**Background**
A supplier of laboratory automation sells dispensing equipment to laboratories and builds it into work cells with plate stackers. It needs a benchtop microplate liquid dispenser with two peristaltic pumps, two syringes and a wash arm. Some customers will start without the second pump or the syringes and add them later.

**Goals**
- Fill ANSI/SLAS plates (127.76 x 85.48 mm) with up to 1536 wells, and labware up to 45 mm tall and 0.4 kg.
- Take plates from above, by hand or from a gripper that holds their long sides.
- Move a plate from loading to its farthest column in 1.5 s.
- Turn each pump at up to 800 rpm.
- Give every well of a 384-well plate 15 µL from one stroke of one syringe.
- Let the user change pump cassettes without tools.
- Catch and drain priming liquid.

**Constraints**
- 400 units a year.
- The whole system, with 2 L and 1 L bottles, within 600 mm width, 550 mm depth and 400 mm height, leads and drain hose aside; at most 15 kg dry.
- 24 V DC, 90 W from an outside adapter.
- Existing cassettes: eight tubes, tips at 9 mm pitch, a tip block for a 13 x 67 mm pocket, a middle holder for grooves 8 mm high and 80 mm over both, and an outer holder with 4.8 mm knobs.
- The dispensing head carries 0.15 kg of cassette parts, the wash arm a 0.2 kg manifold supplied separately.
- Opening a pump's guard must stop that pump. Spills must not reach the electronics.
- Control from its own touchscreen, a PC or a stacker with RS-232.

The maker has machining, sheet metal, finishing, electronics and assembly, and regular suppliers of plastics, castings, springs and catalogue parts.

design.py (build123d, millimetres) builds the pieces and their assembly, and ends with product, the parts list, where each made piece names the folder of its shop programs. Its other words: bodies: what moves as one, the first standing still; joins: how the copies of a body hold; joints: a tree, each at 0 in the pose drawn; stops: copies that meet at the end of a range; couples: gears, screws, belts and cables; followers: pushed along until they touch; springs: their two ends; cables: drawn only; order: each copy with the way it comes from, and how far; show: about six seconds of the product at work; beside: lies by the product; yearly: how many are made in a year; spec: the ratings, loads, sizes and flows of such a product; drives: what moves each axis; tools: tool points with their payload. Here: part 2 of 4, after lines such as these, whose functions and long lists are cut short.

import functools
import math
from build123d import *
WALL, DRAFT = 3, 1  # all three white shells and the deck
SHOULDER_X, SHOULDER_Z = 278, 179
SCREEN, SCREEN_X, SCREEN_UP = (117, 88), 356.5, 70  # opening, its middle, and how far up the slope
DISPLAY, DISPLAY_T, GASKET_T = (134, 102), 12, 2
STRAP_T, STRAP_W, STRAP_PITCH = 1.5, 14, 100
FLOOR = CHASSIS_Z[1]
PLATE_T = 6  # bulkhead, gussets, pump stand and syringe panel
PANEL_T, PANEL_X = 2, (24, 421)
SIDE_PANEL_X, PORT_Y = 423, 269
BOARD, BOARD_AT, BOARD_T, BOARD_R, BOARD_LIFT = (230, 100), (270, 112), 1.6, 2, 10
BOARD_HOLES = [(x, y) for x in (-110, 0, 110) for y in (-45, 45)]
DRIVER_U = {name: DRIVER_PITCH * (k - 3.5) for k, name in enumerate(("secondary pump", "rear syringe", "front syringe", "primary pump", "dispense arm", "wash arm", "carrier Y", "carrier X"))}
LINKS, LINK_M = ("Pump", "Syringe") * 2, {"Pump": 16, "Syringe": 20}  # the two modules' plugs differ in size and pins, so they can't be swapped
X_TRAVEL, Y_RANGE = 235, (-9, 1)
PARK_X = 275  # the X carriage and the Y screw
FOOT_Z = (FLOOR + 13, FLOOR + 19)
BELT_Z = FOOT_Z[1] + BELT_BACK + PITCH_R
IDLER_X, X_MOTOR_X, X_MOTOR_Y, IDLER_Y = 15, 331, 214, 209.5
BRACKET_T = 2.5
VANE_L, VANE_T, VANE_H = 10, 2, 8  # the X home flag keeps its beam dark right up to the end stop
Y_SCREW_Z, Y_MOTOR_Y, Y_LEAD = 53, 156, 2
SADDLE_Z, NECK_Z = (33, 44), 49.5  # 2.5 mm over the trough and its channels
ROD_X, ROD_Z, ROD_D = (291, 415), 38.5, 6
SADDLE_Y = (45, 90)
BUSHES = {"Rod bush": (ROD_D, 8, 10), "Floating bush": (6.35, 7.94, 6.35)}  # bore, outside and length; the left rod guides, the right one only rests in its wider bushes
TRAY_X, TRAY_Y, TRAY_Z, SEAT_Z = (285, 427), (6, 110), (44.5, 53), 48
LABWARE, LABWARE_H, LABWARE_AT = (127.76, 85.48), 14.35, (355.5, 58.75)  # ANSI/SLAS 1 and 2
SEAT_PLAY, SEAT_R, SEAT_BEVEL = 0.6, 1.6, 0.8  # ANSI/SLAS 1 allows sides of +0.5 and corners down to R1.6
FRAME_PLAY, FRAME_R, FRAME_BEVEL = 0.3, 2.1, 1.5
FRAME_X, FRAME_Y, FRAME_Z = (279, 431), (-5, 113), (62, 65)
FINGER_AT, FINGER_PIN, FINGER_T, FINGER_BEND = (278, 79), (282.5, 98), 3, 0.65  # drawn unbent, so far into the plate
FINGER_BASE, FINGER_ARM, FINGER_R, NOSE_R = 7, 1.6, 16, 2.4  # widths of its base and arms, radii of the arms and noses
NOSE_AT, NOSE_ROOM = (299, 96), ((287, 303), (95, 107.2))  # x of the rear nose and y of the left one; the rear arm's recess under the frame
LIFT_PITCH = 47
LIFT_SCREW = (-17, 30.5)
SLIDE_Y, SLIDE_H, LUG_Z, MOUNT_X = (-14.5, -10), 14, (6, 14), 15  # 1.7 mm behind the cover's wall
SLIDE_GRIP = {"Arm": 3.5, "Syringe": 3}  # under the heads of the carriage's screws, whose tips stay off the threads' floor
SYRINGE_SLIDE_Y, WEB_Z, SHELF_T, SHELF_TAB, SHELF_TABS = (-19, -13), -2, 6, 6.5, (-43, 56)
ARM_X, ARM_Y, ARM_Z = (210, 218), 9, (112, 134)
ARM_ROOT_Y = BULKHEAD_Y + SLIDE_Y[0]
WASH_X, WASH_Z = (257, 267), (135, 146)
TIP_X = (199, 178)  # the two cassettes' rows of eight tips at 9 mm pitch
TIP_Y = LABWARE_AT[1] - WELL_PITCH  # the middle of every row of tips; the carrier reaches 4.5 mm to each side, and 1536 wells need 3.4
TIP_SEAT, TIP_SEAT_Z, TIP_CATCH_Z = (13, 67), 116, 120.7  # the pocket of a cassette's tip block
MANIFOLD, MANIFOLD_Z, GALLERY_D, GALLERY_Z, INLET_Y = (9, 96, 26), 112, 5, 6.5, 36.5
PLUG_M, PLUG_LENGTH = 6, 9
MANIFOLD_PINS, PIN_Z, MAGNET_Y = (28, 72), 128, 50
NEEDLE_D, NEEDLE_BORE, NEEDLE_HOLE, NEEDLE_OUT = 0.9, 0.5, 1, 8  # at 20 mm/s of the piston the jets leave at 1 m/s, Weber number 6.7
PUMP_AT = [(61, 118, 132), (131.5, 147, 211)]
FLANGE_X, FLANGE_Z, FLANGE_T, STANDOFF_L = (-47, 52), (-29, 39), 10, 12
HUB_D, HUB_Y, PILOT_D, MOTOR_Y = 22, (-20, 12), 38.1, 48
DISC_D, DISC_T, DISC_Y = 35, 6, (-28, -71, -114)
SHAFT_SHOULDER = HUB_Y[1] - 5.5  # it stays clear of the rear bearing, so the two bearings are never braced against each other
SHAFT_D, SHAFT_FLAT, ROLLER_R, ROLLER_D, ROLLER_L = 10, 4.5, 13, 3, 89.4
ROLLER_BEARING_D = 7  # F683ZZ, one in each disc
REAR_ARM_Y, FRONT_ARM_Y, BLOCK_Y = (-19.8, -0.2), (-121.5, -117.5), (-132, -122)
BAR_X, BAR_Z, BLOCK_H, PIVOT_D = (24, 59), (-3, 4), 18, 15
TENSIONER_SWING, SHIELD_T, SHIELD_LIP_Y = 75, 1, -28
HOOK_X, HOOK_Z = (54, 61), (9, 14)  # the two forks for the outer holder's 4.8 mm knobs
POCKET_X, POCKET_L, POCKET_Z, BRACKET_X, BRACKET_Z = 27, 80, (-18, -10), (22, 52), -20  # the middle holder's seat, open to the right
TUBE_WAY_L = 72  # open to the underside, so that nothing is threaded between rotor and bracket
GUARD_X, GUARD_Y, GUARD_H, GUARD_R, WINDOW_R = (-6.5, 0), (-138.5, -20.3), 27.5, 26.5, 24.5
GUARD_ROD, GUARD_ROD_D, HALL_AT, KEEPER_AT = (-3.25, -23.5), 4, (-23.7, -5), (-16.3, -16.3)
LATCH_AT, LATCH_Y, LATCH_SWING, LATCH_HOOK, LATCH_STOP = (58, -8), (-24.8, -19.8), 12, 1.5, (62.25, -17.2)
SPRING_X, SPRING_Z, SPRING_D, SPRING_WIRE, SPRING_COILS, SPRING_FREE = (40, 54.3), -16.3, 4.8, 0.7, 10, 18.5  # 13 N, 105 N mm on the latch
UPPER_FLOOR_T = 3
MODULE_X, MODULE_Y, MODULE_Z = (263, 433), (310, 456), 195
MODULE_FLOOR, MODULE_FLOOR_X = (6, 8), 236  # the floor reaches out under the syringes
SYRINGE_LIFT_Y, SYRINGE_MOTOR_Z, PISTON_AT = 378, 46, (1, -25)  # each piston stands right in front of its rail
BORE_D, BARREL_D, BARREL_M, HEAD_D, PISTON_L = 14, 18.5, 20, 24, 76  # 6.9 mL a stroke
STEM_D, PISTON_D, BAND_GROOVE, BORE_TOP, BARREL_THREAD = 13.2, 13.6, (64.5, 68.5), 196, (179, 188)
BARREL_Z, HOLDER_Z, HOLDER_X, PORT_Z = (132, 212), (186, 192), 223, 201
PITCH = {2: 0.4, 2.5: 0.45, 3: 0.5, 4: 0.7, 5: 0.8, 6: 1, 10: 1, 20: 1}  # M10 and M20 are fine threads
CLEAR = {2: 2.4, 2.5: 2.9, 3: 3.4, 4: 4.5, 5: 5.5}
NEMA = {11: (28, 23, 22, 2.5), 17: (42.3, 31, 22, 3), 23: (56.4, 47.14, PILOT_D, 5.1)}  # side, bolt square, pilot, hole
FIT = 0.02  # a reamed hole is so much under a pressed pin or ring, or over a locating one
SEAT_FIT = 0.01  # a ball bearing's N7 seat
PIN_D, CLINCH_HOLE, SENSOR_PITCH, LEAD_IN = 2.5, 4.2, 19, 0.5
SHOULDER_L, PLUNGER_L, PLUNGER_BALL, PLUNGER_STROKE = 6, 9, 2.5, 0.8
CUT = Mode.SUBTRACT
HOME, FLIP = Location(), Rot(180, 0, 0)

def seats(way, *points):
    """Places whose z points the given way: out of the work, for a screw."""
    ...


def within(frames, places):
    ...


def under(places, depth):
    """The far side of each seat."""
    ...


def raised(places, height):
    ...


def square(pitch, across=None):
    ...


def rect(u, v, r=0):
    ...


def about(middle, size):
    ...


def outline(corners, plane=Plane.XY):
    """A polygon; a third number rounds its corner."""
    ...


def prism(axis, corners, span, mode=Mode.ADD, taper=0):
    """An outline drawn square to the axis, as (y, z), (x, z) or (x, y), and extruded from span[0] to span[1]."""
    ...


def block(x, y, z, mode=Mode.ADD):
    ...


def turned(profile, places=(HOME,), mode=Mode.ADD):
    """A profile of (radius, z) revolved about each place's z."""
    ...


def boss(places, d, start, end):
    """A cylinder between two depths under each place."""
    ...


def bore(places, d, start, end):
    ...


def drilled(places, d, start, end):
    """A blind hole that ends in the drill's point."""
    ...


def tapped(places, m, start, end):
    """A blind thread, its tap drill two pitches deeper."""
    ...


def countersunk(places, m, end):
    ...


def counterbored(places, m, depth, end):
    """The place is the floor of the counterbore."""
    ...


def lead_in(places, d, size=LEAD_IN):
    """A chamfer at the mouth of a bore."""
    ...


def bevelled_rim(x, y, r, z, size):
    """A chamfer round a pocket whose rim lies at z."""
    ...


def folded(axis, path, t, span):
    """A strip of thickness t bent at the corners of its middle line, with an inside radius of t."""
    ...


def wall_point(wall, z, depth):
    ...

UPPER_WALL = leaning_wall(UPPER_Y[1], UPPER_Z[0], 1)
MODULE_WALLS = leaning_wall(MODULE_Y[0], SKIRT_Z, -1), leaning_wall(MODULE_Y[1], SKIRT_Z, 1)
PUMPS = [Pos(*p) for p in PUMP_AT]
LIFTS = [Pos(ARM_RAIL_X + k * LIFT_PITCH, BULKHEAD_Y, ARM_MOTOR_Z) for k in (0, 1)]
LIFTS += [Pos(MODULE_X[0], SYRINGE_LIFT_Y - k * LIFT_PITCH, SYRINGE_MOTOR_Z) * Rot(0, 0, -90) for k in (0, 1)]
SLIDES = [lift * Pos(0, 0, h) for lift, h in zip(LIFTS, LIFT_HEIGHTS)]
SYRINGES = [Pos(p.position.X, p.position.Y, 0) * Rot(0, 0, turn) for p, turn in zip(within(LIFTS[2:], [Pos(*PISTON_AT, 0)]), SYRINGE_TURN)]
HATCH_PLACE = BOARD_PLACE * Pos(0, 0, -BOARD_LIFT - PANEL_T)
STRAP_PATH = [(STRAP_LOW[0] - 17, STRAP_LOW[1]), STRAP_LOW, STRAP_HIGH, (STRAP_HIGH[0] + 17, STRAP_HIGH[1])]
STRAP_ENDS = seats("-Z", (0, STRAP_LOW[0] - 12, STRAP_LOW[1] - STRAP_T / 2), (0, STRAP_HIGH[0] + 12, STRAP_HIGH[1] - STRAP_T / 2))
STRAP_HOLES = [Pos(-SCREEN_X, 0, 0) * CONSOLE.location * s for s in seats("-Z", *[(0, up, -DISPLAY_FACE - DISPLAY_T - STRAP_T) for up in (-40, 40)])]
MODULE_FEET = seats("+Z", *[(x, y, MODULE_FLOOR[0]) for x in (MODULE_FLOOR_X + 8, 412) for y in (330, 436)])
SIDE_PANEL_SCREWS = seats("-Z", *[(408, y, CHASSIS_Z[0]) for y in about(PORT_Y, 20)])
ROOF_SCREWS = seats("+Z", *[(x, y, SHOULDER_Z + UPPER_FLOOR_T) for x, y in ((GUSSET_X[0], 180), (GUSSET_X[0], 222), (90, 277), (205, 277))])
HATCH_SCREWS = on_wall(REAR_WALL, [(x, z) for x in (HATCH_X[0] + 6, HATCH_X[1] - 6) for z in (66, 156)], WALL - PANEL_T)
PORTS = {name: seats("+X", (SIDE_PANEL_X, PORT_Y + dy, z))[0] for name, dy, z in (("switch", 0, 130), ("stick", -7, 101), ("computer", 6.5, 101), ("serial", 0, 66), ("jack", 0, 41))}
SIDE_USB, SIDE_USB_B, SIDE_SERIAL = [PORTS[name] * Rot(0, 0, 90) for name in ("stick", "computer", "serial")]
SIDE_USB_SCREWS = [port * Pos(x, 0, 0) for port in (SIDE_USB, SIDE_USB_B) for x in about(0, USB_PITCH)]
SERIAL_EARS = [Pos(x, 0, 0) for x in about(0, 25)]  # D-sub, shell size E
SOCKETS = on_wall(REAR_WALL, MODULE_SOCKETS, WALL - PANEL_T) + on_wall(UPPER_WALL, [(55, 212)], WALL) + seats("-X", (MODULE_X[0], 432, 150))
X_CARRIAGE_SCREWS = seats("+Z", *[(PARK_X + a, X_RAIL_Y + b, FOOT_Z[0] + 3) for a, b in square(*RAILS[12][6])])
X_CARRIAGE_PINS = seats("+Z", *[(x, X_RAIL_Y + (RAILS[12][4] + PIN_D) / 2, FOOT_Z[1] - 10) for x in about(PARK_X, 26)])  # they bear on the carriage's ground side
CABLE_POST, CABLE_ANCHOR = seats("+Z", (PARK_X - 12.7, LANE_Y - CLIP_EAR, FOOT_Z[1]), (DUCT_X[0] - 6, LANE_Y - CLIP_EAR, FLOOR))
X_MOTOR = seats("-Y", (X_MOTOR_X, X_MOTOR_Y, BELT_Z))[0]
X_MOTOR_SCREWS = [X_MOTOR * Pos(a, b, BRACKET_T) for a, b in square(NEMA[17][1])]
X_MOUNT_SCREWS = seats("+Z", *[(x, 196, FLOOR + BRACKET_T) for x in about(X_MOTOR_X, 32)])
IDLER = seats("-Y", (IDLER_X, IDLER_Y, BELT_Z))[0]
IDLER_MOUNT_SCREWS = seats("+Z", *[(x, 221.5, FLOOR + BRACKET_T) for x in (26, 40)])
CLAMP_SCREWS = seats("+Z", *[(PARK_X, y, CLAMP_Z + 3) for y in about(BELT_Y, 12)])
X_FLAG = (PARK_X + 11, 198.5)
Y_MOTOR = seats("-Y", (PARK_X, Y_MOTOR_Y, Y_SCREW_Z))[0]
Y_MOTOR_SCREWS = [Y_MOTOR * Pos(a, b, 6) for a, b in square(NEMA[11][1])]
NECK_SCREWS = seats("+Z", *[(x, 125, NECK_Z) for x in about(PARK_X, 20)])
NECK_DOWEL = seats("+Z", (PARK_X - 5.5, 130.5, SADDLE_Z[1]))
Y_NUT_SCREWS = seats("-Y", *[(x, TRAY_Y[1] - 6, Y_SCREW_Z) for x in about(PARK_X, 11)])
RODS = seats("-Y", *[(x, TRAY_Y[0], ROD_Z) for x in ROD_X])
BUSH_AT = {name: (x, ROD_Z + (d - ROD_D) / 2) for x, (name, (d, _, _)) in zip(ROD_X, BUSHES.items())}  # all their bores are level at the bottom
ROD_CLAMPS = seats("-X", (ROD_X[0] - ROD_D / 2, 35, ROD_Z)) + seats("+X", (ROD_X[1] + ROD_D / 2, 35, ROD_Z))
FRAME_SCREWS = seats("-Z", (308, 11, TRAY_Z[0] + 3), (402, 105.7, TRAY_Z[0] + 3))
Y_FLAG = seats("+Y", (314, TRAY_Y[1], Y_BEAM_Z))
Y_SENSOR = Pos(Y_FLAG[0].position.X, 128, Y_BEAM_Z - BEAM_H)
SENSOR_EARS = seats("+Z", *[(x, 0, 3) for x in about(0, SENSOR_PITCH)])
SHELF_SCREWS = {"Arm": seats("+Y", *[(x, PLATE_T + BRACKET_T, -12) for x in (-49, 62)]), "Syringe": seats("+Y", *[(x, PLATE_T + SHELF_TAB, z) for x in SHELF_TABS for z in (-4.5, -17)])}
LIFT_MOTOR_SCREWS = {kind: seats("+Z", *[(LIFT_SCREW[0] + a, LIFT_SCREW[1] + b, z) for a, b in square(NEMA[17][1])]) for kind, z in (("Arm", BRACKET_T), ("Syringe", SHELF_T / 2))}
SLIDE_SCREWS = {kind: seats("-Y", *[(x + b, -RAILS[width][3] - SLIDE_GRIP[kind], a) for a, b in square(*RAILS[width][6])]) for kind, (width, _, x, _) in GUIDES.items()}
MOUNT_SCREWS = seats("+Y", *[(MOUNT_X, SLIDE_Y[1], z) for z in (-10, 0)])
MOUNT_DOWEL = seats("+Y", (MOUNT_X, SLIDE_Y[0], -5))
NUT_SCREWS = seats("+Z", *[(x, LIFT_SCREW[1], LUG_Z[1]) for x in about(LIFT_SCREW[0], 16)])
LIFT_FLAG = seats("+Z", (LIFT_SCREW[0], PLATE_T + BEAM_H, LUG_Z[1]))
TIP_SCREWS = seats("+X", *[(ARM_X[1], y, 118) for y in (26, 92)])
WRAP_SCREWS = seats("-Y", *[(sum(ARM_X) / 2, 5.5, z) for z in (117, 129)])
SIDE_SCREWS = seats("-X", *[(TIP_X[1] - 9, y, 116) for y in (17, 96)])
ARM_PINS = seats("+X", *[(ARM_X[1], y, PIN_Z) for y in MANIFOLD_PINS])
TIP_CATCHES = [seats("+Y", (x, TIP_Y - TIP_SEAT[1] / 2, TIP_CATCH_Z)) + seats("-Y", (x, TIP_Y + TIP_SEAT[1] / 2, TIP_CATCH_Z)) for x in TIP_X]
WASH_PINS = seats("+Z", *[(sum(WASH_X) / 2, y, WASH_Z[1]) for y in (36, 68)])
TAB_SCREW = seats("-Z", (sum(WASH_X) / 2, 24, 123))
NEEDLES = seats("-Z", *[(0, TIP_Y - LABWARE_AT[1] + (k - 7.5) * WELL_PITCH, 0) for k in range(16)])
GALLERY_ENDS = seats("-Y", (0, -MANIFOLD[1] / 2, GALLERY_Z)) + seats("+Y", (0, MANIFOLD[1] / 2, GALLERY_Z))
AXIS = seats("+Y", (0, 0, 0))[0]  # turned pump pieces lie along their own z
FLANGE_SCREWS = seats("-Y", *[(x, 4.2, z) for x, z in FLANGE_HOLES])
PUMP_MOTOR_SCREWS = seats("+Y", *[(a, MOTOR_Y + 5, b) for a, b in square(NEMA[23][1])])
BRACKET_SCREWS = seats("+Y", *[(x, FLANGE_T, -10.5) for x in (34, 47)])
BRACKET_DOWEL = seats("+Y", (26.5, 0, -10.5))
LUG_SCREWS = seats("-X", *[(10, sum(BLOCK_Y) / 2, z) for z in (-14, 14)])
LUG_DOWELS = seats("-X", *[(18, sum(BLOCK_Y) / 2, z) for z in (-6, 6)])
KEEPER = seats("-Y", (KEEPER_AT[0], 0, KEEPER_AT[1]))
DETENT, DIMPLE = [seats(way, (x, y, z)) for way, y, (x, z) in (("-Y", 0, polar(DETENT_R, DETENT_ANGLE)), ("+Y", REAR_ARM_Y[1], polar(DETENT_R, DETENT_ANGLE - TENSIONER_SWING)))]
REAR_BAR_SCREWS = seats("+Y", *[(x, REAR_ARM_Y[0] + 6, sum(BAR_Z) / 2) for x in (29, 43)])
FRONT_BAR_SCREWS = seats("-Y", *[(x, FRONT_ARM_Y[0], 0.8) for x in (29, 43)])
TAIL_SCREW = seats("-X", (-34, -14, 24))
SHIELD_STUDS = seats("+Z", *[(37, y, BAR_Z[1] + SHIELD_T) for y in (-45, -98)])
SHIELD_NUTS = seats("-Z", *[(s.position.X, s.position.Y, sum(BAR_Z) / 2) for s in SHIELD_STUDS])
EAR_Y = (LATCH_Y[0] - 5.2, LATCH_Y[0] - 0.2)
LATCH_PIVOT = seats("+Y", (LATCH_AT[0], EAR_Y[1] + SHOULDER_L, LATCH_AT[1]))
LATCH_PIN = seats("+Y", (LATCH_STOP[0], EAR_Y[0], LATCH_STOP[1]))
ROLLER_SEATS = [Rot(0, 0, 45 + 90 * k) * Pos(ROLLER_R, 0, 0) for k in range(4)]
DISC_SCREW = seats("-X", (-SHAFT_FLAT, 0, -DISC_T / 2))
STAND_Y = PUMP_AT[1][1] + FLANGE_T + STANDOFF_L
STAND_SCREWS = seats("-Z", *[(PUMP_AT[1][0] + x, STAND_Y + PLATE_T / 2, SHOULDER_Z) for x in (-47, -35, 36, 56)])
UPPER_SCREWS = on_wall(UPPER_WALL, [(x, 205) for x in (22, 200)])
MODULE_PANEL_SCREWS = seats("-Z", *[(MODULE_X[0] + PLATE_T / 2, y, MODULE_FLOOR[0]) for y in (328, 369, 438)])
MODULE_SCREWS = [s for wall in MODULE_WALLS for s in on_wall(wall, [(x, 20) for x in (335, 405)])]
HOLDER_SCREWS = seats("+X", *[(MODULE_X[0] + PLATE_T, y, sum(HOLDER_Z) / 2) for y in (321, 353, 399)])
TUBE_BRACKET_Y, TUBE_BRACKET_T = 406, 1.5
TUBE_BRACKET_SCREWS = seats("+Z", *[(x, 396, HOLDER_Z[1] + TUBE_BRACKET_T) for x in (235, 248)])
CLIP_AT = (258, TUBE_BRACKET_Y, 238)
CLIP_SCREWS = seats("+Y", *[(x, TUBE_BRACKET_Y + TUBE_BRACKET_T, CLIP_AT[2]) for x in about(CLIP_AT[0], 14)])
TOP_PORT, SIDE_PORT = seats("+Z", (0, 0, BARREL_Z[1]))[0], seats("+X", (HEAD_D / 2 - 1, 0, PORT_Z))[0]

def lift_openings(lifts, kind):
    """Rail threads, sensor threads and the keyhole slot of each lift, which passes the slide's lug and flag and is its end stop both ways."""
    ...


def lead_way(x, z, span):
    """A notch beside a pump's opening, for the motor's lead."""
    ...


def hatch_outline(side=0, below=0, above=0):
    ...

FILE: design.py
def make_hatch():
    """It carries the board and the modules' sockets; with it off, the carrier's and the arms' drives lie open."""
    back = [HATCH_PLACE.inverse()]
    with BuildPart() as hatch:
        prism("Z", hatch_outline(), (0, PANEL_T))
        bore([Pos(x, y, PANEL_T) for x, y in BOARD_HOLES], CLINCH_HOLE, 0, PANEL_T)
        bore(within(back, HATCH_SCREWS), CLEAR[3], -1, PANEL_T + 1)
        for socket, link in zip(SOCKETS[:2], LINKS):
            bore(within(back, [socket]), LINK_M[link] + 0.2, -1, PANEL_T + 1)
        for u in DRIVER_U.values():  # vents behind each driver
            for du, v in square(10, 48):
                prism("Z", rect(about(u + du, 4), about(v, 32), 1.9), (0, PANEL_T), CUT)
    return hatch.part


SIDE_PANEL_PATH = [(401, FLOOR + PANEL_T / 2), (SIDE_PANEL_X - PANEL_T / 2, FLOOR + PANEL_T / 2), (SIDE_PANEL_X - PANEL_T / 2, 148)]


def make_side_panel():
    with BuildPart() as panel:
        folded("Y", SIDE_PANEL_PATH, PANEL_T, about(PORT_Y, 36))
        bore(SIDE_PANEL_SCREWS, CLINCH_HOLE, 0, 12)
        bore([PORTS["jack"]], 8.1, 0, PANEL_T)
        bore(SIDE_USB_SCREWS + within([SIDE_SERIAL], SERIAL_EARS), CLEAR[3], 0, PANEL_T)
        for port, size in ((PORTS["switch"], (19.1, 12.8)), (SIDE_USB, (17, 9)), (SIDE_USB_B, (14, 13)), (SIDE_SERIAL, (17.6, 10))):
            extrude(outline(rect(about(0, size[0]), about(0, size[1])), Plane(port)), -PANEL_T, mode=CUT)
    return panel.part


@functools.cache
def make_display_strap():
    with BuildPart() as strap:
        folded("X", STRAP_PATH, STRAP_T, about(0, STRAP_W))
        bore(STRAP_ENDS + STRAP_HOLES, CLEAR[3], 0, STRAP_T)
    return strap.part


def make_display_gasket():
    """; it is squeezed by a third."""
    with BuildPart() as gasket:
        prism("Z", rect(about(0, SCREEN[0] + 12), about(0, SCREEN[1] + 12), 3), (0, 1.5 * GASKET_T))
        prism("Z", rect(about(0, SCREEN[0] - 1), about(0, SCREEN[1] - 1), 1), (0, 1.5 * GASKET_T), CUT)
    return gasket.part


UPPER_FLOOR_PATH = [(STAND_Y - 8, SHOULDER_Z + UPPER_FLOOR_T / 2), wall_point(UPPER_WALL, SHOULDER_Z + UPPER_FLOOR_T / 2, WALL + UPPER_FLOOR_T / 2), wall_point(UPPER_WALL, 230, WALL + UPPER_FLOOR_T / 2)]


def make_upper_floor():
    with BuildPart() as floor:
        folded("X", UPPER_FLOOR_PATH, UPPER_FLOOR_T, (9, 214))
        prism("Z", rect((30, 76), (176, 264), 6), (SHOULDER_Z, SHOULDER_Z + UPPER_FLOOR_T), CUT)
        bore(ROOF_SCREWS, CLEAR[3], 0, UPPER_FLOOR_T)
        countersunk(STAND_SCREWS, 3, UPPER_FLOOR_T)
        bore(UPPER_SCREWS, 3, WALL - 1, WALL + UPPER_FLOOR_T + 1)
        bore(SOCKETS[2:3], LINK_M["Pump"] + 0.2, 0, UPPER_FLOOR_T)
    return floor.part


def make_pump_stand():
    x, _, z = PUMP_AT[1]
    foot = SHOULDER_Z + UPPER_FLOOR_T
    with BuildPart() as stand:
        prism("Y", [(x - 53, foot), (x - 29.5, foot), (x - 29.5, z + 29.5, 2), (x + 29.5, z + 29.5, 2), (x + 29.5, foot), (x + 62, foot), (x + 53, z + 40, 4), (x - 47, z + 40, 4)], (STAND_Y, STAND_Y + PLATE_T))
        lead_way(x, z, (STAND_Y, STAND_Y + PLATE_T))
        bore(within(PUMPS[1:], FLANGE_SCREWS), 4, 0, 30)
        tapped(STAND_SCREWS, 3, UPPER_FLOOR_T, 11)
    return stand.part


MODULE_FLOOR_Z = sum(MODULE_FLOOR) / 2
MODULE_FLOOR_PATH = [wall_point(wall, z, WALL + PANEL_T / 2) for wall, z in zip(MODULE_WALLS[:1] * 2 + MODULE_WALLS[1:] * 2, (28, MODULE_FLOOR_Z, MODULE_FLOOR_Z, 28))]


def make_module_floor():
    with BuildPart() as floor:
        folded("X", MODULE_FLOOR_PATH, PANEL_T, (MODULE_FLOOR_X, MODULE_X[1] - 9))
        for y in ((300, 321), (445, 470)):
            block((MODULE_FLOOR_X - 1, 322), y, (0, 40), CUT)
        for k in range(6):
            prism("Z", rect(about(335 + 11 * k, 4), (350, 416), 1.9), MODULE_FLOOR, CUT)
        bore(MODULE_PANEL_SCREWS, CLEAR[3], 0, PANEL_T)
        bore(MODULE_FEET + MODULE_SCREWS, CLINCH_HOLE, -3, 6)
    return floor.part


def make_board():
    with BuildPart() as board:
        prism("Z", rect(about(0, BOARD[0]), about(0, BOARD[1]), BOARD_R), (0, BOARD_T))
        bore([Pos(x, y, BOARD_T) for x, y in BOARD_HOLES], 3.2, 0, BOARD_T)
    return board.part


# ================================================================ carrier
X_MOUNT_PATH = [(188, FLOOR + BRACKET_T / 2), (X_MOTOR_Y - BRACKET_T / 2, FLOOR + BRACKET_T / 2), (X_MOTOR_Y - BRACKET_T / 2, BELT_Z + 21)]
IDLER_MOUNT_PATH = [(IDLER_Y + BRACKET_T / 2, BELT_Z + 9), (IDLER_Y + BRACKET_T / 2, FLOOR + BRACKET_T / 2), (229, FLOOR + BRACKET_T / 2)]


def make_x_motor_mount():
    with BuildPart() as mount:
        folded("X", X_MOUNT_PATH, BRACKET_T, about(X_MOTOR_X, 46))
        bore([X_MOTOR], NEMA[17][2] + 0.3, -BRACKET_T, 0)
        bore(X_MOTOR_SCREWS, CLEAR[3], 0, BRACKET_T)
        bore(X_MOUNT_SCREWS, CLEAR[4], 0, BRACKET_T)
    return mount.part


def make_idler_mount():
    """; its slots tighten the belt."""
    with BuildPart() as mount:
        folded("X", IDLER_MOUNT_PATH, BRACKET_T, (7, 48))
        block((0, 19), (IDLER_Y - 1, 230), (0, 22), CUT)
        bore([IDLER], 5.2, 0, BRACKET_T)
        for s in IDLER_MOUNT_SCREWS:
            prism("Z", rect(about(s.position.X, 8), about(s.position.Y, CLEAR[4]), 2.2), (FLOOR, FLOOR + BRACKET_T), CUT)
    return mount.part


def make_x_bracket():
    """It stands on the X carriage, holds the Y motor and reaches out through the slit."""
    y, top = Y_MOTOR_Y, Y_SCREW_Z + 14.5
    with BuildPart() as bracket:
        prism("X", [(y - 6, FOOT_Z[0]), (208.5, FOOT_Z[0]), (208.5, FOOT_Z[1]), (y, FOOT_Z[1]), (y, top), (y - 6, top), (y - 6, NECK_Z), (117, NECK_Z), (117, SADDLE_Z[1]), (y - 6, SADDLE_Z[1])], about(PARK_X, 32))
        block(about(X_FLAG[0], VANE_L), about(X_FLAG[1], VANE_T), (FOOT_Z[0] - VANE_H, FOOT_Z[0]))
        counterbored(X_CARRIAGE_SCREWS, 3, 7, 3)
        bore([Y_MOTOR], NEMA[11][2] + 0.1, -2.2, 0)
        bore([Y_MOTOR], 6, -6.5, 0)
        bore(Y_MOTOR_SCREWS, CLEAR[2.5], 0, 6)
        countersunk(NECK_SCREWS, 4, 6)
        bore(NECK_DOWEL, 3 + FIT, -6, 0)
        bore(CLAMP_SCREWS + [CABLE_POST], 3, 0, 12)
        bore(X_CARRIAGE_PINS, PIN_D - FIT, -10, 0)
    return bracket.part


def make_saddle():
    with BuildPart() as saddle:
        prism("Z", [(284, SADDLE_Y[0], 1), (422, SADDLE_Y[0], 1), (422, SADDLE_Y[1], 1), (332, SADDLE_Y[1], 6), (332, 134, 3), (259, 134, 3), (259, 116, 3), (302, 116, 4), (302, SADDLE_Y[1], 4), (284, SADDLE_Y[1], 1)], SADDLE_Z)
        prism("Z", rect((312, 402), (55, 80), 6), SADDLE_Z, CUT)
        prism("Z", rect((298, 340), (123, 140), 3.2), (Y_SENSOR.position.Z, SADDLE_Z[1]), CUT)
        for name, (x, z) in BUSH_AT.items():
            mouth, d = seats("-Y", (x, SADDLE_Y[0], z)), BUSHES[name][1]
            bore(mouth, d, 0, 60)
            lead_in(mouth, d)
        bore(NECK_SCREWS, 4, 0, 20)
        drilled(NECK_DOWEL, 3 + FIT, 0, 7)
        bore(within([Y_SENSOR], SENSOR_EARS), 3, 3, 13)
    return saddle.part


def labware_seat(grow=0):
    """The finger holds the plate against the seat's right and front walls, so the play lies at the left and the rear."""
    shift = SEAT_PLAY / 2 - 0.05
    return [about(m + way * shift, size + SEAT_PLAY + 2 * grow) for m, size, way in zip(LABWARE_AT, LABWARE, (-1, 1))]


def make_carrier():
    x, y = labware_seat()
    ear, rear = PARK_X - 9, TRAY_Y[1]
    with BuildPart() as carrier:
        prism("Z", rect(TRAY_X, TRAY_Y, 2), TRAY_Z)
        prism("Z", [(TRAY_X[0] + 3, 72), (TRAY_X[0] + 3, rear), (ear, rear), (ear, 96, 10), (272, 72, 4)], (TRAY_Z[0], SEAT_Z))
        prism("Z", rect(x, y, SEAT_R), (SEAT_Z, TRAY_Z[1]), CUT)
        bevelled_rim(x, y, SEAT_R, TRAY_Z[1], SEAT_BEVEL)
        block((TRAY_X[0] - 1, x[0] + 3), (74, rear - 6), (SEAT_Z, TRAY_Z[1]), CUT)  # the finger's gap
        prism("Z", rect(*NOSE_ROOM, SEAT_R), (SEAT_Z, TRAY_Z[1]), CUT)
        block((316, 408), (TRAY_Y[0] - 1, y[0] + 1), (SEAT_Z, TRAY_Z[1]), CUT)  # gripper gaps, front and rear
        block((324, 392), (y[1] - 1, 106), (SEAT_Z, TRAY_Z[1]), CUT)
        prism("Z", rect((316, 408), (0, 11), 2.6), TRAY_Z, CUT)
        prism("Z", rect((410, 417.5), (50, 70), 2.6), TRAY_Z, CUT)
        block((ear, TRAY_X[0] + 2), (rear - 6, rear), (TRAY_Z[0], Y_SCREW_Z + 8))
        for rod in ROD_X:
            for span in ((TRAY_Y[0], SADDLE_Y[0] - Y_RANGE[1] - 0.5), (SADDLE_Y[1] - Y_RANGE[0] + 0.5, rear)):
                prism("Z", rect(about(rod, 12), span, 2), (ROD_Z - 5, TRAY_Z[0]))
        bore(RODS, ROD_D, 0, 110)
        bore(ROD_CLAMPS, 3, -3.5, 2)
        bore([Y_MOTOR], 7.2, -53, -45)
        bore(Y_NUT_SCREWS, CLEAR[2], 0, 6)
        counterbored(FRAME_SCREWS, 3, 3, 6)
        bore(seats("+Z", (*FINGER_AT, SEAT_Z)), 3, 0, 4)
        bore(seats("+Z", (*FINGER_PIN, SEAT_Z)), PIN_D - FIT, 0, 4)
        drilled(Y_FLAG, PIN_D - FIT, 0, 5.8)
    return carrier.part


@functools.cache
def make_guide_rod():
    r, length = ROD_D / 2 - 0.02, TRAY_Y[1] - TRAY_Y[0]
    with BuildPart() as rod:
        turned([(0, 0), (r - 0.3, 0), (r, -0.3), (r, 0.5 - length), (r - 0.5, -length), (0, -length)])
        tapped([HOME], 3, 0, 7.5)
    return rod.part


@functools.cache
def make_rod_cap():
    with BuildPart() as cap:
        turned([(0, -6), (1.1, -6), (1.5, -5.6), (1.5, -1.1), (1.1, -1.1), (1.1, 0), (5, 0), (5, 2.5), (4.5, 3), (0, 3)])
    return cap.part


def make_plate_finger():
    """Its two thin arms press the plate against the seat's right and front walls with about 1 N each; the plate comes down on the noses' cones."""
    out = NOSE_R - FINGER_BEND
    left, rear = (LABWARE_AT[0] - LABWARE[0] / 2 - out, NOSE_AT[1]), (NOSE_AT[0], LABWARE_AT[1] + LABWARE[1] / 2 + out)
    with BuildPart() as finger:
        with BuildSketch(Plane.XY.offset(SEAT_Z)):
            SlotCenterPoint((Vector(FINGER_AT) + Vector(FINGER_PIN)) / 2, FINGER_PIN, FINGER_BASE)
            for root, nose, radius in ((FINGER_AT, left, -FINGER_R), (FINGER_PIN, rear, FINGER_R)):
                with BuildLine():
                    offset(RadiusArc(root, nose, radius), FINGER_ARM / 2)
                make_face()
            offset(amount=1)
            offset(amount=-1)  # round roots
        extrude(amount=FINGER_T)
        turned([(0, 0), (NOSE_R, 0), (NOSE_R, 1.5), (0.7, 4.5), (0, 4.5)], [Pos(*nose, SEAT_Z) for nose in (left, rear)])
        bore(seats("+Z", (*FINGER_AT, SEAT_Z)), 3.2, -FINGER_T, 0)  # ISO 273 fine: with the pin it places the noses
        bore(seats("+Z", (*FINGER_PIN, SEAT_Z)), PIN_D + 0.2, -FINGER_T, 0)
    return finger.part


def make_plate_frame():
    x, y = labware_seat(FRAME_PLAY)
    with BuildPart() as frame:
        prism("Z", rect(FRAME_X, FRAME_Y, 6), FRAME_Z)
        prism("Z", rect((TRAY_X[0] + 2.5, TRAY_X[1]), (TRAY_Y[0], FRAME_Y[1]), 2), (TRAY_Z[1], FRAME_Z[0]))
        block((318, 406), (TRAY_Y[0], 10), (45.5, TRAY_Z[1]))
        prism("Z", rect(x, y, FRAME_R), (TRAY_Z[1], FRAME_Z[1]), CUT)
        bevelled_rim(x, y, FRAME_R, FRAME_Z[1], FRAME_BEVEL)
        prism("Z", rect((317, 400), (TRAY_Y[0] + 1, 30), 3.2), (56, FRAME_Z[1]), CUT)
        prism("Z", rect((317, 394), (90, 110), 3.2), (TRAY_Z[1], FRAME_Z[1]), CUT)
        for middle in (338, 373):
            prism("Y", rect(about(middle, 33), (55, 63.4), 4.1), (109, 114), CUT)
        for middle in (341, 382):
            prism("Y", rect(about(middle, 35), (47, 52.8), 2.8), (5, 10), CUT)
        tapped(FRAME_SCREWS, 3, 5.5, 13.5)
    return frame.part


# ================================================================ lifts and arms
SHELF_PATH = [(PLATE_T + BRACKET_T / 2, -18), (PLATE_T + BRACKET_T / 2, BRACKET_T / 2), (53, BRACKET_T / 2)]


@functools.cache
def make_motor_shelf():
    """; it carries the motors of both arms."""
    motors = [Pos(k * LIFT_PITCH, 0, 0) for k in (0, 1)]
    with BuildPart() as shelf:
        folded("X", SHELF_PATH, BRACKET_T, (-56, 68))
        block((-42, 55), (0, 11.2), (-20, 5), CUT)
        bore(within(motors, seats("+Z", (*LIFT_SCREW, BRACKET_T))), NEMA[17][2] + 0.4, 0, BRACKET_T)
        bore(within(motors, LIFT_MOTOR_SCREWS["Arm"]), CLEAR[3], 0, BRACKET_T)
        bore(SHELF_SCREWS["Arm"], CLEAR[4], 0, BRACKET_T)
    return shelf.part


def slide_tongue(back):
    """The tongue that reaches from a slide's back through the wall to the screw's nut, with the hole of the home flag."""
    x, y = LIFT_SCREW
    prism("Z", [(x - 3, back - 1), (x + 3, back - 1), (x + 3, y - 7, 2), (x + 11.3, y - 7, 6), (x + 11.3, y + 7, 6), (x - 11.3, y + 7, 6), (x - 11.3, y - 7, 6), (x - 3, y - 7, 2)], LUG_Z)
    bore(seats("+Z", (x, y, LUG_Z[1])), 10.4, 0, 8)
    bore(NUT_SCREWS, CLEAR[3], 0, 8)
    bore(LIFT_FLAG, PIN_D - FIT, 0, 8)


@functools.cache
def make_lift_slide():
    """A plate on the carriage of an arm's rail."""
    with BuildPart() as slide:
        block((LIFT_SCREW[0] - 3, 22), SLIDE_Y, (-SLIDE_H, SLIDE_H))
        slide_tongue(SLIDE_Y[1])
        counterbored(SLIDE_SCREWS["Arm"], 3, 3, SLIDE_GRIP["Arm"])
        bore(MOUNT_SCREWS, CLEAR[3], 0, 6)
        bore(MOUNT_DOWEL, PIN_D - FIT, -6, 0)
    return slide.part


def slide_holes(slide):
    tapped(within([slide], MOUNT_SCREWS), 3, SLIDE_Y[1] - SLIDE_Y[0], 13)
    drilled(within([slide], MOUNT_DOWEL), PIN_D + FIT, 0, 6.5)


def make_dispense_arm():
    low, high = ARM_Z
    with BuildPart() as arm:
        prism("X", [(ARM_Y, low), (104, low, 4), (114, 120, 4), (ARM_ROOT_Y, 120), (ARM_ROOT_Y, 141), (108, 141, 3), (102, 138, 3), (62, 138, 3), (56, high, 3), (ARM_Y, high)], ARM_X)
        slide_holes(SLIDES[0])
        bore(ARM_PINS, 6 - FIT, 0, 8)
        bore(seats("+X", (ARM_X[1], MAGNET_Y, PIN_Z)), 6.1, 0, 3)
        countersunk(TIP_SCREWS, 3, 8)
        tapped(WRAP_SCREWS, 3, 3.5, 11)
    return arm.part


def tip_seat(x):
    """The seat of a cassette's tip block: a pocket with a slot for eight tips, between two guide posts. A ball plunger at each end snaps into the block."""
    low = ARM_Z[0] - 2
    prism("Z", rect(about(x, 21.9 if x == TIP_X[0] else 20), (12, 99.5), 1), (low, 124))
    prism("Z", rect(about(x - 3, 12), (93, 99.5), 1), (124, 146))
    prism("Z", rect(about(x - 3, 12), (13.5, 20.5), 1), (124, 137))
    block(about(x - 3, 13), (18, 21.5), (128, 137), CUT)
    prism("Z", rect(about(x, TIP_SEAT[0]), about(TIP_Y, TIP_SEAT[1]), 3.2), (TIP_SEAT_Z, 130), CUT)
    prism("Z", rect(about(x, 7), about(TIP_Y, 66), 3.2), (low, TIP_SEAT_Z), CUT)
    bore(TIP_CATCHES[TIP_X.index(x)], 4, -1, 13)


def make_first_tip_bracket():
    with BuildPart() as bracket:
        tip_seat(TIP_X[0])
        block((ARM_X[0] - 3.4, ARM_X[0]), (12.5, 99), (ARM_Z[0] - 2, 131))
        bore(TIP_SCREWS[:1], 3, 8, 14)
        tapped(TIP_SCREWS[1:], 3, 8, 15)
        tapped(SIDE_SCREWS, 3, 19.05, 26)
    return bracket.part


def make_second_tip_bracket():
    x, low = TIP_X[1], ARM_Z[0] - 2
    with BuildPart() as bracket:
        tip_seat(x)
        prism("Z", [(184, 5.5, 1), (ARM_X[1] - 0.2, 5.5), (ARM_X[1] - 0.2, ARM_Y), (ARM_X[0] - 1.6, ARM_Y), (ARM_X[0] - 1.6, 11.3), (x + 10, 11.3), (x + 10, 15), (184, 15)], (low, 132.5))
        prism("Z", rect((x - 11.5, x - 6.5), (32, 88), 1), (low, 130))
        prism("Z", rect((x - 15, x - 9), (38, 56), 1.5), (low + 8, 130))  # finger rest
        bore(WRAP_SCREWS, CLEAR[3], 0, 4)
        counterbored(SIDE_SCREWS, 3, 1.5, 20)
    return bracket.part


@functools.cache
def make_manifold():
    """Sixteen tubes at 4.5 mm pitch under one gallery; both its plugs unscrew, so that it can be brushed through."""
    w, length, h = MANIFOLD
    y, z = LABWARE_AT[1], PIN_Z - MANIFOLD_Z
    with BuildPart() as manifold:
        prism("Z", rect(about(0, w), about(0, length)), (0, h))
        bore(GALLERY_ENDS[:1], GALLERY_D, 0, length)
        bore(GALLERY_ENDS, PLUG_M, 0, PLUG_LENGTH + 1.5 * PITCH[PLUG_M])
        drilled(seats("+Z", (0, 0, h)), 1.5, 0, 2)
        bore(NEEDLES, NEEDLE_HOLE, 0, GALLERY_Z)
        bore(seats("+X", *[(w / 2, pin - y, z) for pin in MANIFOLD_PINS]), 6.1, 0, w)
        bore(seats("+X", (w / 2, MAGNET_Y - y, z)), 6.1, 0, w)
        inlet = seats("+Z", (0, INLET_Y, h))
        bore(inlet, 5, 0, 7)
        bore(inlet, 5 - PITCH[5], 0, h - GALLERY_Z)
    return manifold.part


def make_wash_arm():
    low, high = WASH_Z
    with BuildPart() as arm:
        prism("X", [(20, low), (112, low, 3.2), (116, 131.5), (ARM_ROOT_Y, 131.5), (ARM_ROOT_Y, 150.5), (114, 150.5), (114, high, 3.2), (26, high, 1), (26, 139), (20, 139)], WASH_X)
        slide_holes(SLIDES[1])
        drilled(WASH_PINS, 3 - FIT, 0, 7)
        bore(seats("+Z", (sum(WASH_X) / 2, 96, high)), 2.7, 0, 11)
        bore(TAB_SCREW, 3, 11, 17)
    return arm.part


def make_release_tab():
    """The optional suction manifold's tab; that manifold isn't fitted, and the tab's catch is left rigid."""
    with BuildPart() as tab:
        prism("X", [(18, 123), (30, 123), (30, WASH_Z[0]), (19.9, WASH_Z[0]), (19.9, 136), (18, 136)], WASH_X)
        counterbored([TAB_SCREW[0] * Pos(0, 0, -4)], 3, 4, 8)
    return tab.part


# ================================================================ peristaltic pump
@functools.cache
def make_pump_flange():
    with BuildPart() as flange:
        prism("Y", rect(FLANGE_X, FLANGE_Z, 3), (0, FLANGE_T))
        bore([AXIS], HUB_D, -FLANGE_T, 0)
        lead_in(raised([AXIS], FLANGE_T), HUB_D)
        bore(KEEPER, 6 - FIT, 0, FLANGE_T)
        bore(DETENT, 4, 0, FLANGE_T)
        counterbored(FLANGE_SCREWS, 4, 4.2, 6)
        bore(PUMP_MOTOR_SCREWS, 4, 0, 60)
        bore(BRACKET_SCREWS, CLEAR[4], 0, FLANGE_T)
        bore(BRACKET_DOWEL, 3 - FIT, -FLANGE_T, 0)
        bore(seats("-Y", (GUARD_ROD[0], 0, GUARD_ROD[1])), GUARD_ROD_D - FIT, 0, FLANGE_T)
        hall = seats("-Y", (HALL_AT[0], 0, HALL_AT[1]))
        bore(hall, 6.8, 0, 3)
        bore(hall, 5, 0, FLANGE_T)
        bore(seats("-Y", (16.5, 0, 32), (34, 0, 32)), 3, 0, FLANGE_T)  # spare threads
    return flange.part

@functools.cache
def make_bearing_hub():
    """; the tensioner swings on its nose, the motor mount centres on its collar."""
    r, (front, rear) = HUB_D / 2, HUB_Y
    with BuildPart() as hub:
        turned([(7, front), (r - 0.53, front), (r - 0.03, front + 0.5), (r - 0.03, -0.5), (r + 0.01, 0), (r + 0.01, FLANGE_T), (PILOT_D / 2 - 0.03, FLANGE_T), (PILOT_D / 2 - 0.03, rear - 0.4), (PILOT_D / 2 - 0.43, rear),
                (8.3, rear), (8 - SEAT_FIT / 2, rear - 0.3), (8 - SEAT_FIT / 2, rear - 5), (7, rear - 5)])
    return hub.part


@functools.cache
def make_motor_mount():
    """; slotted on the left for the coupling's screws and the guard switch."""
    half = 28
    with BuildPart() as mount:
        prism("Y", rect((-half, half), (-half, half), 4), (FLANGE_T, MOTOR_Y))
        bore([AXIS * Rot(0, 0, 180)], PILOT_D, -MOTOR_Y, 0)
        lead_in(raised([AXIS], MOTOR_Y) + under([AXIS], -FLANGE_T), PILOT_D)
        prism("Y", rect((-40, -10), (-9.8, 2)), (0, MOTOR_Y), CUT)
        bore(PUMP_MOTOR_SCREWS, CLEAR[4], 0, 50)
    return mount.part


@functools.cache
def make_rotor_shaft():
    r, tip = SHAFT_D / 2 - 0.02, BLOCK_Y[0] + 0.2
    with BuildPart() as shaft:
        turned([(0, tip), (2.2, tip), (2.5, tip + 0.3), (2.5, BLOCK_Y[0] + 5), (3.2, BLOCK_Y[0] + 5), (3.2, FRONT_ARM_Y[1] + 0.5), (r - 0.4, FRONT_ARM_Y[1] + 0.5), (r, FRONT_ARM_Y[1] + 0.9), (r, SHAFT_SHOULDER), (4, SHAFT_SHOULDER), (4, 24.5), (3.5, 25), (0, 25)])
        for y in DISC_Y:  # flats for the set screws
            block((-6, -SHAFT_FLAT), (-6, 6), about(y, 7), CUT)
        block((-6, -3.5), (-6, 6), (15, 26), CUT)
        tapped(seats("-Z", (0, 0, tip)), 3, 0, 6.5)
    return shaft.part


def make_disc(depth):
    r, t = DISC_D / 2, DISC_T
    with BuildPart() as disc:
        turned([(SHAFT_D / 2, -t), (r - 0.5, -t), (r, 0.5 - t), (r, -0.5), (r - 0.5, 0), (SHAFT_D / 2, 0)])
        bore(ROLLER_SEATS, ROLLER_BEARING_D - SEAT_FIT, 0, depth)
        lead_in(ROLLER_SEATS, ROLLER_BEARING_D - SEAT_FIT, 0.3)
        bore(DISC_SCREW, 3, -r, 2)
    return disc.part


@functools.cache
def make_end_disc():
    return make_disc(5)


@functools.cache
def make_middle_disc():
    return make_disc(DISC_T)


@functools.cache
def make_roller():
    return make_pin(ROLLER_D - SEAT_FIT, ROLLER_L)


@functools.cache
def make_cassette_bracket():
    """The fixed bar and the block at its outer end. The cassette's middle holder slides in under it from the right, its ends in two grooves; the tubes' pull draws it against the grooves' ends."""
    top, low, right = BAR_Z[0], BRACKET_Z, BRACKET_X[1]
    with BuildPart() as bracket:
        block(BRACKET_X, (BLOCK_Y[1], 0), (low, top))
        prism("X", [(BLOCK_Y[0], -BLOCK_H), (BLOCK_Y[1], -BLOCK_H), (BLOCK_Y[1], BLOCK_H), (BLOCK_Y[0], BLOCK_H, 2)], (18, 50))
        block((right, 60), (BLOCK_Y[1], BLOCK_Y[1] + 6), (low, -9))  # it keeps the tubes from sliding off the front
        block((right, 65), EAR_Y, (low, top))  # ear of the latch
        prism("Z", rect((right, right + 3.4), (LATCH_Y[0] - 2, LATCH_Y[0] + 4), 1.6), (low, top), CUT)  # corner relief
        prism("X", rect(about(DISC_Y[1], POCKET_L), POCKET_Z, 3.2), (POCKET_X, right), CUT)
        block(BRACKET_X, about(DISC_Y[1], TUBE_WAY_L), (low, POCKET_Z[1]), CUT)
        bore(SHIELD_STUDS, CLEAR[4], 0, 20)  # room for the studs' tips
        tapped(BRACKET_SCREWS, 4, FLANGE_T, 19)
        drilled(BRACKET_DOWEL, 3 + FIT, 0, 6)
        tapped(LUG_SCREWS, 4, 8, 17.5)
        drilled(LUG_DOWELS, 3 - FIT, 0, 8)
        bore(LATCH_PIVOT, 3, 0, 12)
        bore(LATCH_PIN, PIN_D - FIT, -6, 0)
        bore(seats("+X", (right, sum(LATCH_Y) / 2, SPRING_Z)), SPRING_D + 0.2, 0, right - SPRING_X[0])
    return bracket.part


@functools.cache
def make_bearing_lug():
    with BuildPart() as lug:
        prism("Y", [(0, -8), (10, -8, 2), (10, -BLOCK_H), (18, -BLOCK_H), (18, BLOCK_H), (10, BLOCK_H), (10, 8, 2), (0, 8)], BLOCK_Y)
        boss([AXIS], 19, -BLOCK_Y[1], -BLOCK_Y[0])
        boss([AXIS], PIVOT_D - 0.06, -FRONT_ARM_Y[1] - 0.2, -BLOCK_Y[1])
        bore([AXIS], 9.5, 0, -BLOCK_Y[0])
        bore([AXIS], 11 - SEAT_FIT, -BLOCK_Y[0] - 5, -BLOCK_Y[0])
        lead_in(under([AXIS], -BLOCK_Y[0]), 11 - SEAT_FIT)
        bore(LUG_SCREWS, CLEAR[4], 0, 8)
        drilled(under(LUG_DOWELS, 0), 3 + FIT, 0, 6)
    return lug.part


@functools.cache
def make_tensioner_rear_arm():
    """Swung up, its tail meets the guard's rod, and the flange's plunger drops into the dimple in its back."""
    a = math.radians(TENSIONER_SWING)
    tail = GUARD_ROD[1] * math.cos(a) - GUARD_ROD[0] * math.sin(a) + GUARD_ROD_D / 2
    with BuildPart() as arm:
        prism("Y", [(-27, tail, 1), (0, tail), (0, BAR_Z[0]), (48, BAR_Z[0], 1), (48, 24, 3), (-25, 24, 2), (-25, 30, 1), (-34, 30, 1), (-34, 18, 1), (-27, 18, 2)], REAR_ARM_Y)
        boss([AXIS], 30, -REAR_ARM_Y[1], -REAR_ARM_Y[0])
        bore([AXIS], HUB_D, 0, 21)
        lead_in(raised([AXIS], REAR_ARM_Y[1]), HUB_D)
        drilled(DIMPLE, 0.8 * PLUNGER_BALL, 0, 1.5)
        prism("Y", rect((16, 44), (7, 17), 3.2), (REAR_ARM_Y[0], REAR_ARM_Y[0] + 12), CUT)
        counterbored(REAR_BAR_SCREWS, 3, 14, 6)
        tapped(TAIL_SCREW, 3, 0, 7)
    return arm.part


FORK = [(HOOK_X[1], HOOK_Z[0], 1), (HOOK_X[0], HOOK_Z[0], 2.2), (HOOK_X[0], HOOK_Z[1], 2.2), (HOOK_X[1], HOOK_Z[1], 1), (HOOK_X[1], 17.5, 1)]


@functools.cache
def make_tensioner_front_arm():
    with BuildPart() as arm:
        prism("Y", [(0, BAR_Z[0] + 0.2), (55, BAR_Z[0] + 0.2, 1), (55, 2), (HOOK_X[1], 2, 1), *FORK, (18, FORK[-1][1], 4), (8, 7.5), (0, 7.5)], FRONT_ARM_Y)
        boss([AXIS], 23, -FRONT_ARM_Y[1], -FRONT_ARM_Y[0])
        bore([AXIS], PIVOT_D, 0, 130)
        lead_in(under([AXIS], -FRONT_ARM_Y[0]), PIVOT_D)
        countersunk(FRONT_BAR_SCREWS, 2.5, 4)
    return arm.part


@functools.cache
def make_tensioner_bar():
    """It ties the two arms and carries the shield, whose nuts are sunk in its underside."""
    with BuildPart() as bar:
        block(BAR_X, (FRONT_ARM_Y[1], REAR_ARM_Y[0]), BAR_Z)
        tapped(REAR_BAR_SCREWS, 3, 6, 13)
        tapped(FRONT_BAR_SCREWS, 2.5, 4, 11)
        bore(SHIELD_STUDS, CLEAR[3], 0, 9)
        bore(SHIELD_NUTS, 9, -4, 0)
    return bar.part


SHIELD_PATH = [(FRONT_ARM_Y[1] + 0.3, BAR_Z[1] + SHIELD_T / 2), (SHIELD_LIP_Y, BAR_Z[1] + SHIELD_T / 2), (SHIELD_LIP_Y, FORK[-1][1])]


@functools.cache
def make_shield():
    """The cassette's outer holder lies on it; the tubes' pull draws the holder's knobs into the forks of its lip and of the front arm."""
    front, left, right = SHIELD_PATH[0][0], 18.5, 76
    with BuildPart() as shield:
        folded("X", SHIELD_PATH, SHIELD_T, (left, right))
        prism("Z", [(left, front), (right, front, 8), (right, -32, 5), (HOOK_X[1], -32, 1), (HOOK_X[1], -15), (left, -15)], (0, 20), Mode.INTERSECT)
        prism("Y", [(left, 0), (right, 0), (right, 7), (HOOK_X[1], 7), *FORK, (left + 7, FORK[-1][1], 2), (left, 10)], (front, 0), Mode.INTERSECT)
        bore(SHIELD_STUDS, 3, 0, SHIELD_T)
    return shield.part


def make_latch(lever):
    """It hooks over the tensioner's bar. The spring holds its leg against the stop pin, so that the falling bar meets the long bevel and snaps in; pressed open, its heel meets the bracket."""
    edge, below, heel, leg = BAR_X[1] + 0.1, BAR_Z[1] + 0.1, BRACKET_Z + 0.5, LATCH_STOP[0] - PIN_D / 2
    tip = edge - LATCH_HOOK
    with BuildPart() as latch:
        prism("Y", [(SPRING_X[1], -4.5), (SPRING_X[1], heel), (leg, heel, 1), (leg, -15), *lever, (tip + 1, 14), (tip, below + 0.6), (tip, below), (edge, below), (edge, -3.2)], LATCH_Y)
        bore(LATCH_PIVOT, 4.2, 0, SHOULDER_L)
    return latch.part


def make_long_latch():
    return make_latch([(64.5, -8, 3), (64.5, 7, 3), (76, 7, 3), (76, 14, 3), (66, 15, 3), (65.5, 25, 3), (58.5, 25, 3)])


def make_short_latch():
    return make_latch([(63, -13, 1), (70, -13, 2), (70, -8, 2), (64, -6, 2), (63, 14, 1)])


@functools.cache
def make_guard():
    """A frame round the rotor with a half-round end plate; it slides on to the rod. One post enters the flange, at the Hall switch; the other's magnet holds it to the flange's steel keeper with about 6 N."""
    (x0, x1), (front, rear), inner = GUARD_X, GUARD_Y, DISC_D / 2 + 2
    with BuildPart() as guard:
        turned([(0, front), (GUARD_R, front), (GUARD_R, front + 2.5), (WINDOW_R, front + 2.5), (WINDOW_R, front + 5.5), (WINDOW_R - 2, front + 5.5), (WINDOW_R - 2, front + 2.5), (0, front + 2.5)], [AXIS])
        turned([(inner, rear), (GUARD_R, rear), (GUARD_R, rear - 3), (WINDOW_R, rear - 3), (WINDOW_R, rear - 6), (inner, rear - 6)], [AXIS])
        block((x0, 30), (front - 1, 0), (-30, 30), CUT)
        block(GUARD_X, (front, front + 2.5), (-inner, inner))
        for z in ((inner, GUARD_H), (-GUARD_H, -inner)):
            prism("Y", rect(GUARD_X, z, 0.6), GUARD_Y)
        post = seats("+Y", (HALL_AT[0], 2.5, HALL_AT[1]))
        boss(post, 6.2, 0, 3.5 - rear)
        bore(post, 4.1, 0, 3)
        boss(under(KEEPER, 0), 8.4, 0, 1 - rear)
        bore(under(KEEPER, 0), 6.1, 0, 3)
        bore(seats("+Y", (GUARD_ROD[0], rear, GUARD_ROD[1])), GUARD_ROD_D + 0.3, 0, 36)
    return guard.part


WINDOW_T, WINDOW_ANGLE, WINDOW_Y = 1, 147, (GUARD_Y[0] + 2.7, GUARD_Y[1] - 3.2)


@functools.cache
def make_guard_window():
    with BuildPart() as window:
        with BuildSketch(Plane.XY.rotated((0, WINDOW_ANGLE / 2, 0))):
            add(outline(rect((-WINDOW_R - WINDOW_T, -WINDOW_R), WINDOW_Y)))
        revolve(axis=Axis.Y, revolution_arc=-WINDOW_ANGLE)
    return window.part


@functools.cache
def make_latch_spring():
    with BuildPart() as spring:
        turned(rect((SPRING_D / 2 - SPRING_WIRE, SPRING_D / 2), (0, SPRING_X[1] - SPRING_X[0])))
    return spring.part


# ================================================================ syringes
def make_syringe_panel():
    x = MODULE_X[0], MODULE_X[0] + PLATE_T
    with BuildPart() as panel:
        prism("X", [(MODULE_Y[0] + 1, MODULE_FLOOR[1]), (MODULE_Y[1] - 1, MODULE_FLOOR[1]), (MODULE_Y[1] - 3.5, MODULE_Z, 7), (MODULE_Y[0] + 3.5, MODULE_Z, 7)], x)
        lift_openings(LIFTS[2:], "Syringe")
        bore(HOLDER_SCREWS, CLEAR[3], 0, PLATE_T)
        bore(SOCKETS[3:], LINK_M["Syringe"] + 0.2, 0, PLATE_T)
        tapped(MODULE_PANEL_SCREWS, 3, 2, 9)
    return panel.part


def make_syringe_holder():
    with BuildPart() as holder:
        prism("Z", [(HOLDER_X, 314, 5), (MODULE_X[0], 314), (MODULE_X[0], 408), (HOLDER_X, 408, 3)], HOLDER_Z)
        bore([s * Pos(0, 0, HOLDER_Z[1]) for s in SYRINGES], BARREL_M + 0.5, 0, 6)
        tapped(HOLDER_SCREWS, 3, PLATE_T, 13)
        bore(TUBE_BRACKET_SCREWS, 3, 0, 9)
    return holder.part


@functools.cache
def make_syringe_barrel():
    """Barrel and valve head in one. It centres itself on the piston in the holder's wide hole; then a nut draws the head down on to the holder."""
    (low, top), r, thread, bore_r = BARREL_Z, BARREL_D / 2, BARREL_M / 2, BORE_D / 2
    with BuildPart() as barrel:
        turned([(bore_r + 0.6, low), (r - 0.4, low), (r, low + 0.4), (r, BARREL_THREAD[0]), (thread, BARREL_THREAD[0] + thread - r), (thread, HOLDER_Z[1]), (HEAD_D / 2, HOLDER_Z[1]), (HEAD_D / 2, top - 1), (HEAD_D / 2 - 1, top),
                (3, top), (3, top - 7), (2.5, top - 7), (2.5, BORE_TOP), (bore_r - 0.25, BORE_TOP), (bore_r - 0.25, BORE_TOP - 0.6), (bore_r, BORE_TOP - 0.6), (bore_r, low + 1.6)])
        block((SIDE_PORT.position.X, HEAD_D), about(0, HEAD_D), (PORT_Z - 5.5, top), CUT)  # flat seat for the inlet valve's seal
        bore([SIDE_PORT], 6, 0, 6)
        bore([SIDE_PORT], 5, 0, SIDE_PORT.position.X)
    return barrel.part


SEAL_CORD, SEAL_Z = 1.5, PISTON_L - 4


@functools.cache
def make_piston():
    """Only its seal and its PTFE band touch the bore; its foot floats on the slide."""
    stem, r, band, root, groove = STEM_D / 2, PISTON_D / 2, BORE_D / 2 - 1, BORE_D / 2 - 1.25, about(SEAL_Z, 2)
    with BuildPart() as piston:
        turned([(0, 0), (stem - 0.5, 0), (stem, 0.5), (stem, BAND_GROOVE[0]), (band, BAND_GROOVE[0]), (band, BAND_GROOVE[1]), (r, BAND_GROOVE[1]),
                (r, groove[0]), (root, groove[0]), (root, groove[1]), (r, groove[1]), (r, PISTON_L - 0.5), (r - 0.5, PISTON_L), (0, PISTON_L)])
        tapped(under([HOME], 0), 3, 0, 6)
    return piston.part


@functools.cache
def make_syringe_slide():
    """A web stiffens its tongue. The piston's shoulder screw has 0.4 mm of room all round in the ledge, and 0.1 along it."""
    x, (px, py) = LIFT_SCREW[0], PISTON_AT
    with BuildPart() as slide:
        block((x - 3, px + 15), SYRINGE_SLIDE_Y, (-SLIDE_H, SLIDE_H))
        block(about(x, 6), (SYRINGE_SLIDE_Y[1], PLATE_T + 3), (WEB_Z, LUG_Z[0]))
        slide_tongue(SYRINGE_SLIDE_Y[1])
        prism("Z", [(px - 6, py - 7, 3), (px + 6, py - 7, 3), (px + 6, SYRINGE_SLIDE_Y[0]), (px - 6, SYRINGE_SLIDE_Y[0])], (SLIDE_H - SHOULDER_L + 0.1, SLIDE_H))
        counterbored(SLIDE_SCREWS["Syringe"], 3, 3, SLIDE_GRIP["Syringe"])
        bore(seats("+Z", (px, py, SLIDE_H)), 4.8, 0, SHOULDER_L)
    return slide.part


def make_syringe_shelf():
    """It takes the thrust of both screws: a plate with a web along the wall and a thick tab at each end."""
    motors, x, wall = [Pos(k * LIFT_PITCH, 0, 0) for k in (0, 1)], (SHELF_TABS[0] - 4, SHELF_TABS[1] + 4.5), PLATE_T
    with BuildPart() as shelf:
        prism("Z", [(x[0], wall), (x[1], wall), (x[1], 53, 3), (x[0], 53, 3)], (0, SHELF_T))
        block(x, (wall, wall + SHELF_TAB), (-22, 0))
        prism("Z", rect((SHELF_TABS[0] + 4, SHELF_TABS[1] - 4), (wall + 3, 30), 3.2), (-22, 0), CUT)
        bore(within(motors, seats("+Z", (*LIFT_SCREW, SHELF_T))), NEMA[17][2] + 0.4, 0, SHELF_T)
        counterbored(within(motors, LIFT_MOTOR_SCREWS["Syringe"]), 3, 3, 3)
        bore(SHELF_SCREWS["Syringe"], CLEAR[4], 0, SHELF_TAB)
    return shelf.part


TUBE_BRACKET_PATH = [(390.5, HOLDER_Z[1] + TUBE_BRACKET_T / 2), (TUBE_BRACKET_Y + TUBE_BRACKET_T / 2, HOLDER_Z[1] + TUBE_BRACKET_T / 2), (TUBE_BRACKET_Y + TUBE_BRACKET_T / 2, 246), (TUBE_BRACKET_Y - 8, 246)]


def make_tube_bracket():
    with BuildPart() as bracket:
        folded("X", TUBE_BRACKET_PATH, TUBE_BRACKET_T, (222, 277))
        prism("Y", [(229, 185), (254, 185), (254, 213, 2), (277, 213, 4), (277, 250), (222, 250), (222, 213, 2), (229, 213, 2)], (380, 420), Mode.INTERSECT)
        bore(TUBE_BRACKET_SCREWS + CLIP_SCREWS, CLEAR[3], 0, TUBE_BRACKET_T)
    return bracket.part


def make_tube_clip():
    """It parks a supply tube while its bottle is changed."""
    x, y, z = CLIP_AT
    with BuildPart() as clip:
        prism("Z", [(x - 11, y), (x + 11, y), (x + 11, y - 11, 1), (x + 2.5, y - 11, 0.5), (x + 2.5, y - 7), (x - 2.5, y - 7), (x - 2.5, y - 11, 0.5), (x - 11, y - 11, 1)], about(z, 8))
        bore(seats("+Z", (x, y - 6.5, z + 4)), 6, 0, 8)
        tapped(CLIP_SCREWS, 3, TUBE_BRACKET_T, 9)
    return clip.part


# ================================================================ bought parts
def hexagon(across, z, mode=Mode.ADD):
    r = across / math.sqrt(3)
    prism("Z", [(r * math.cos(k * math.pi / 3), r * math.sin(k * math.pi / 3)) for k in range(6)], z, mode)
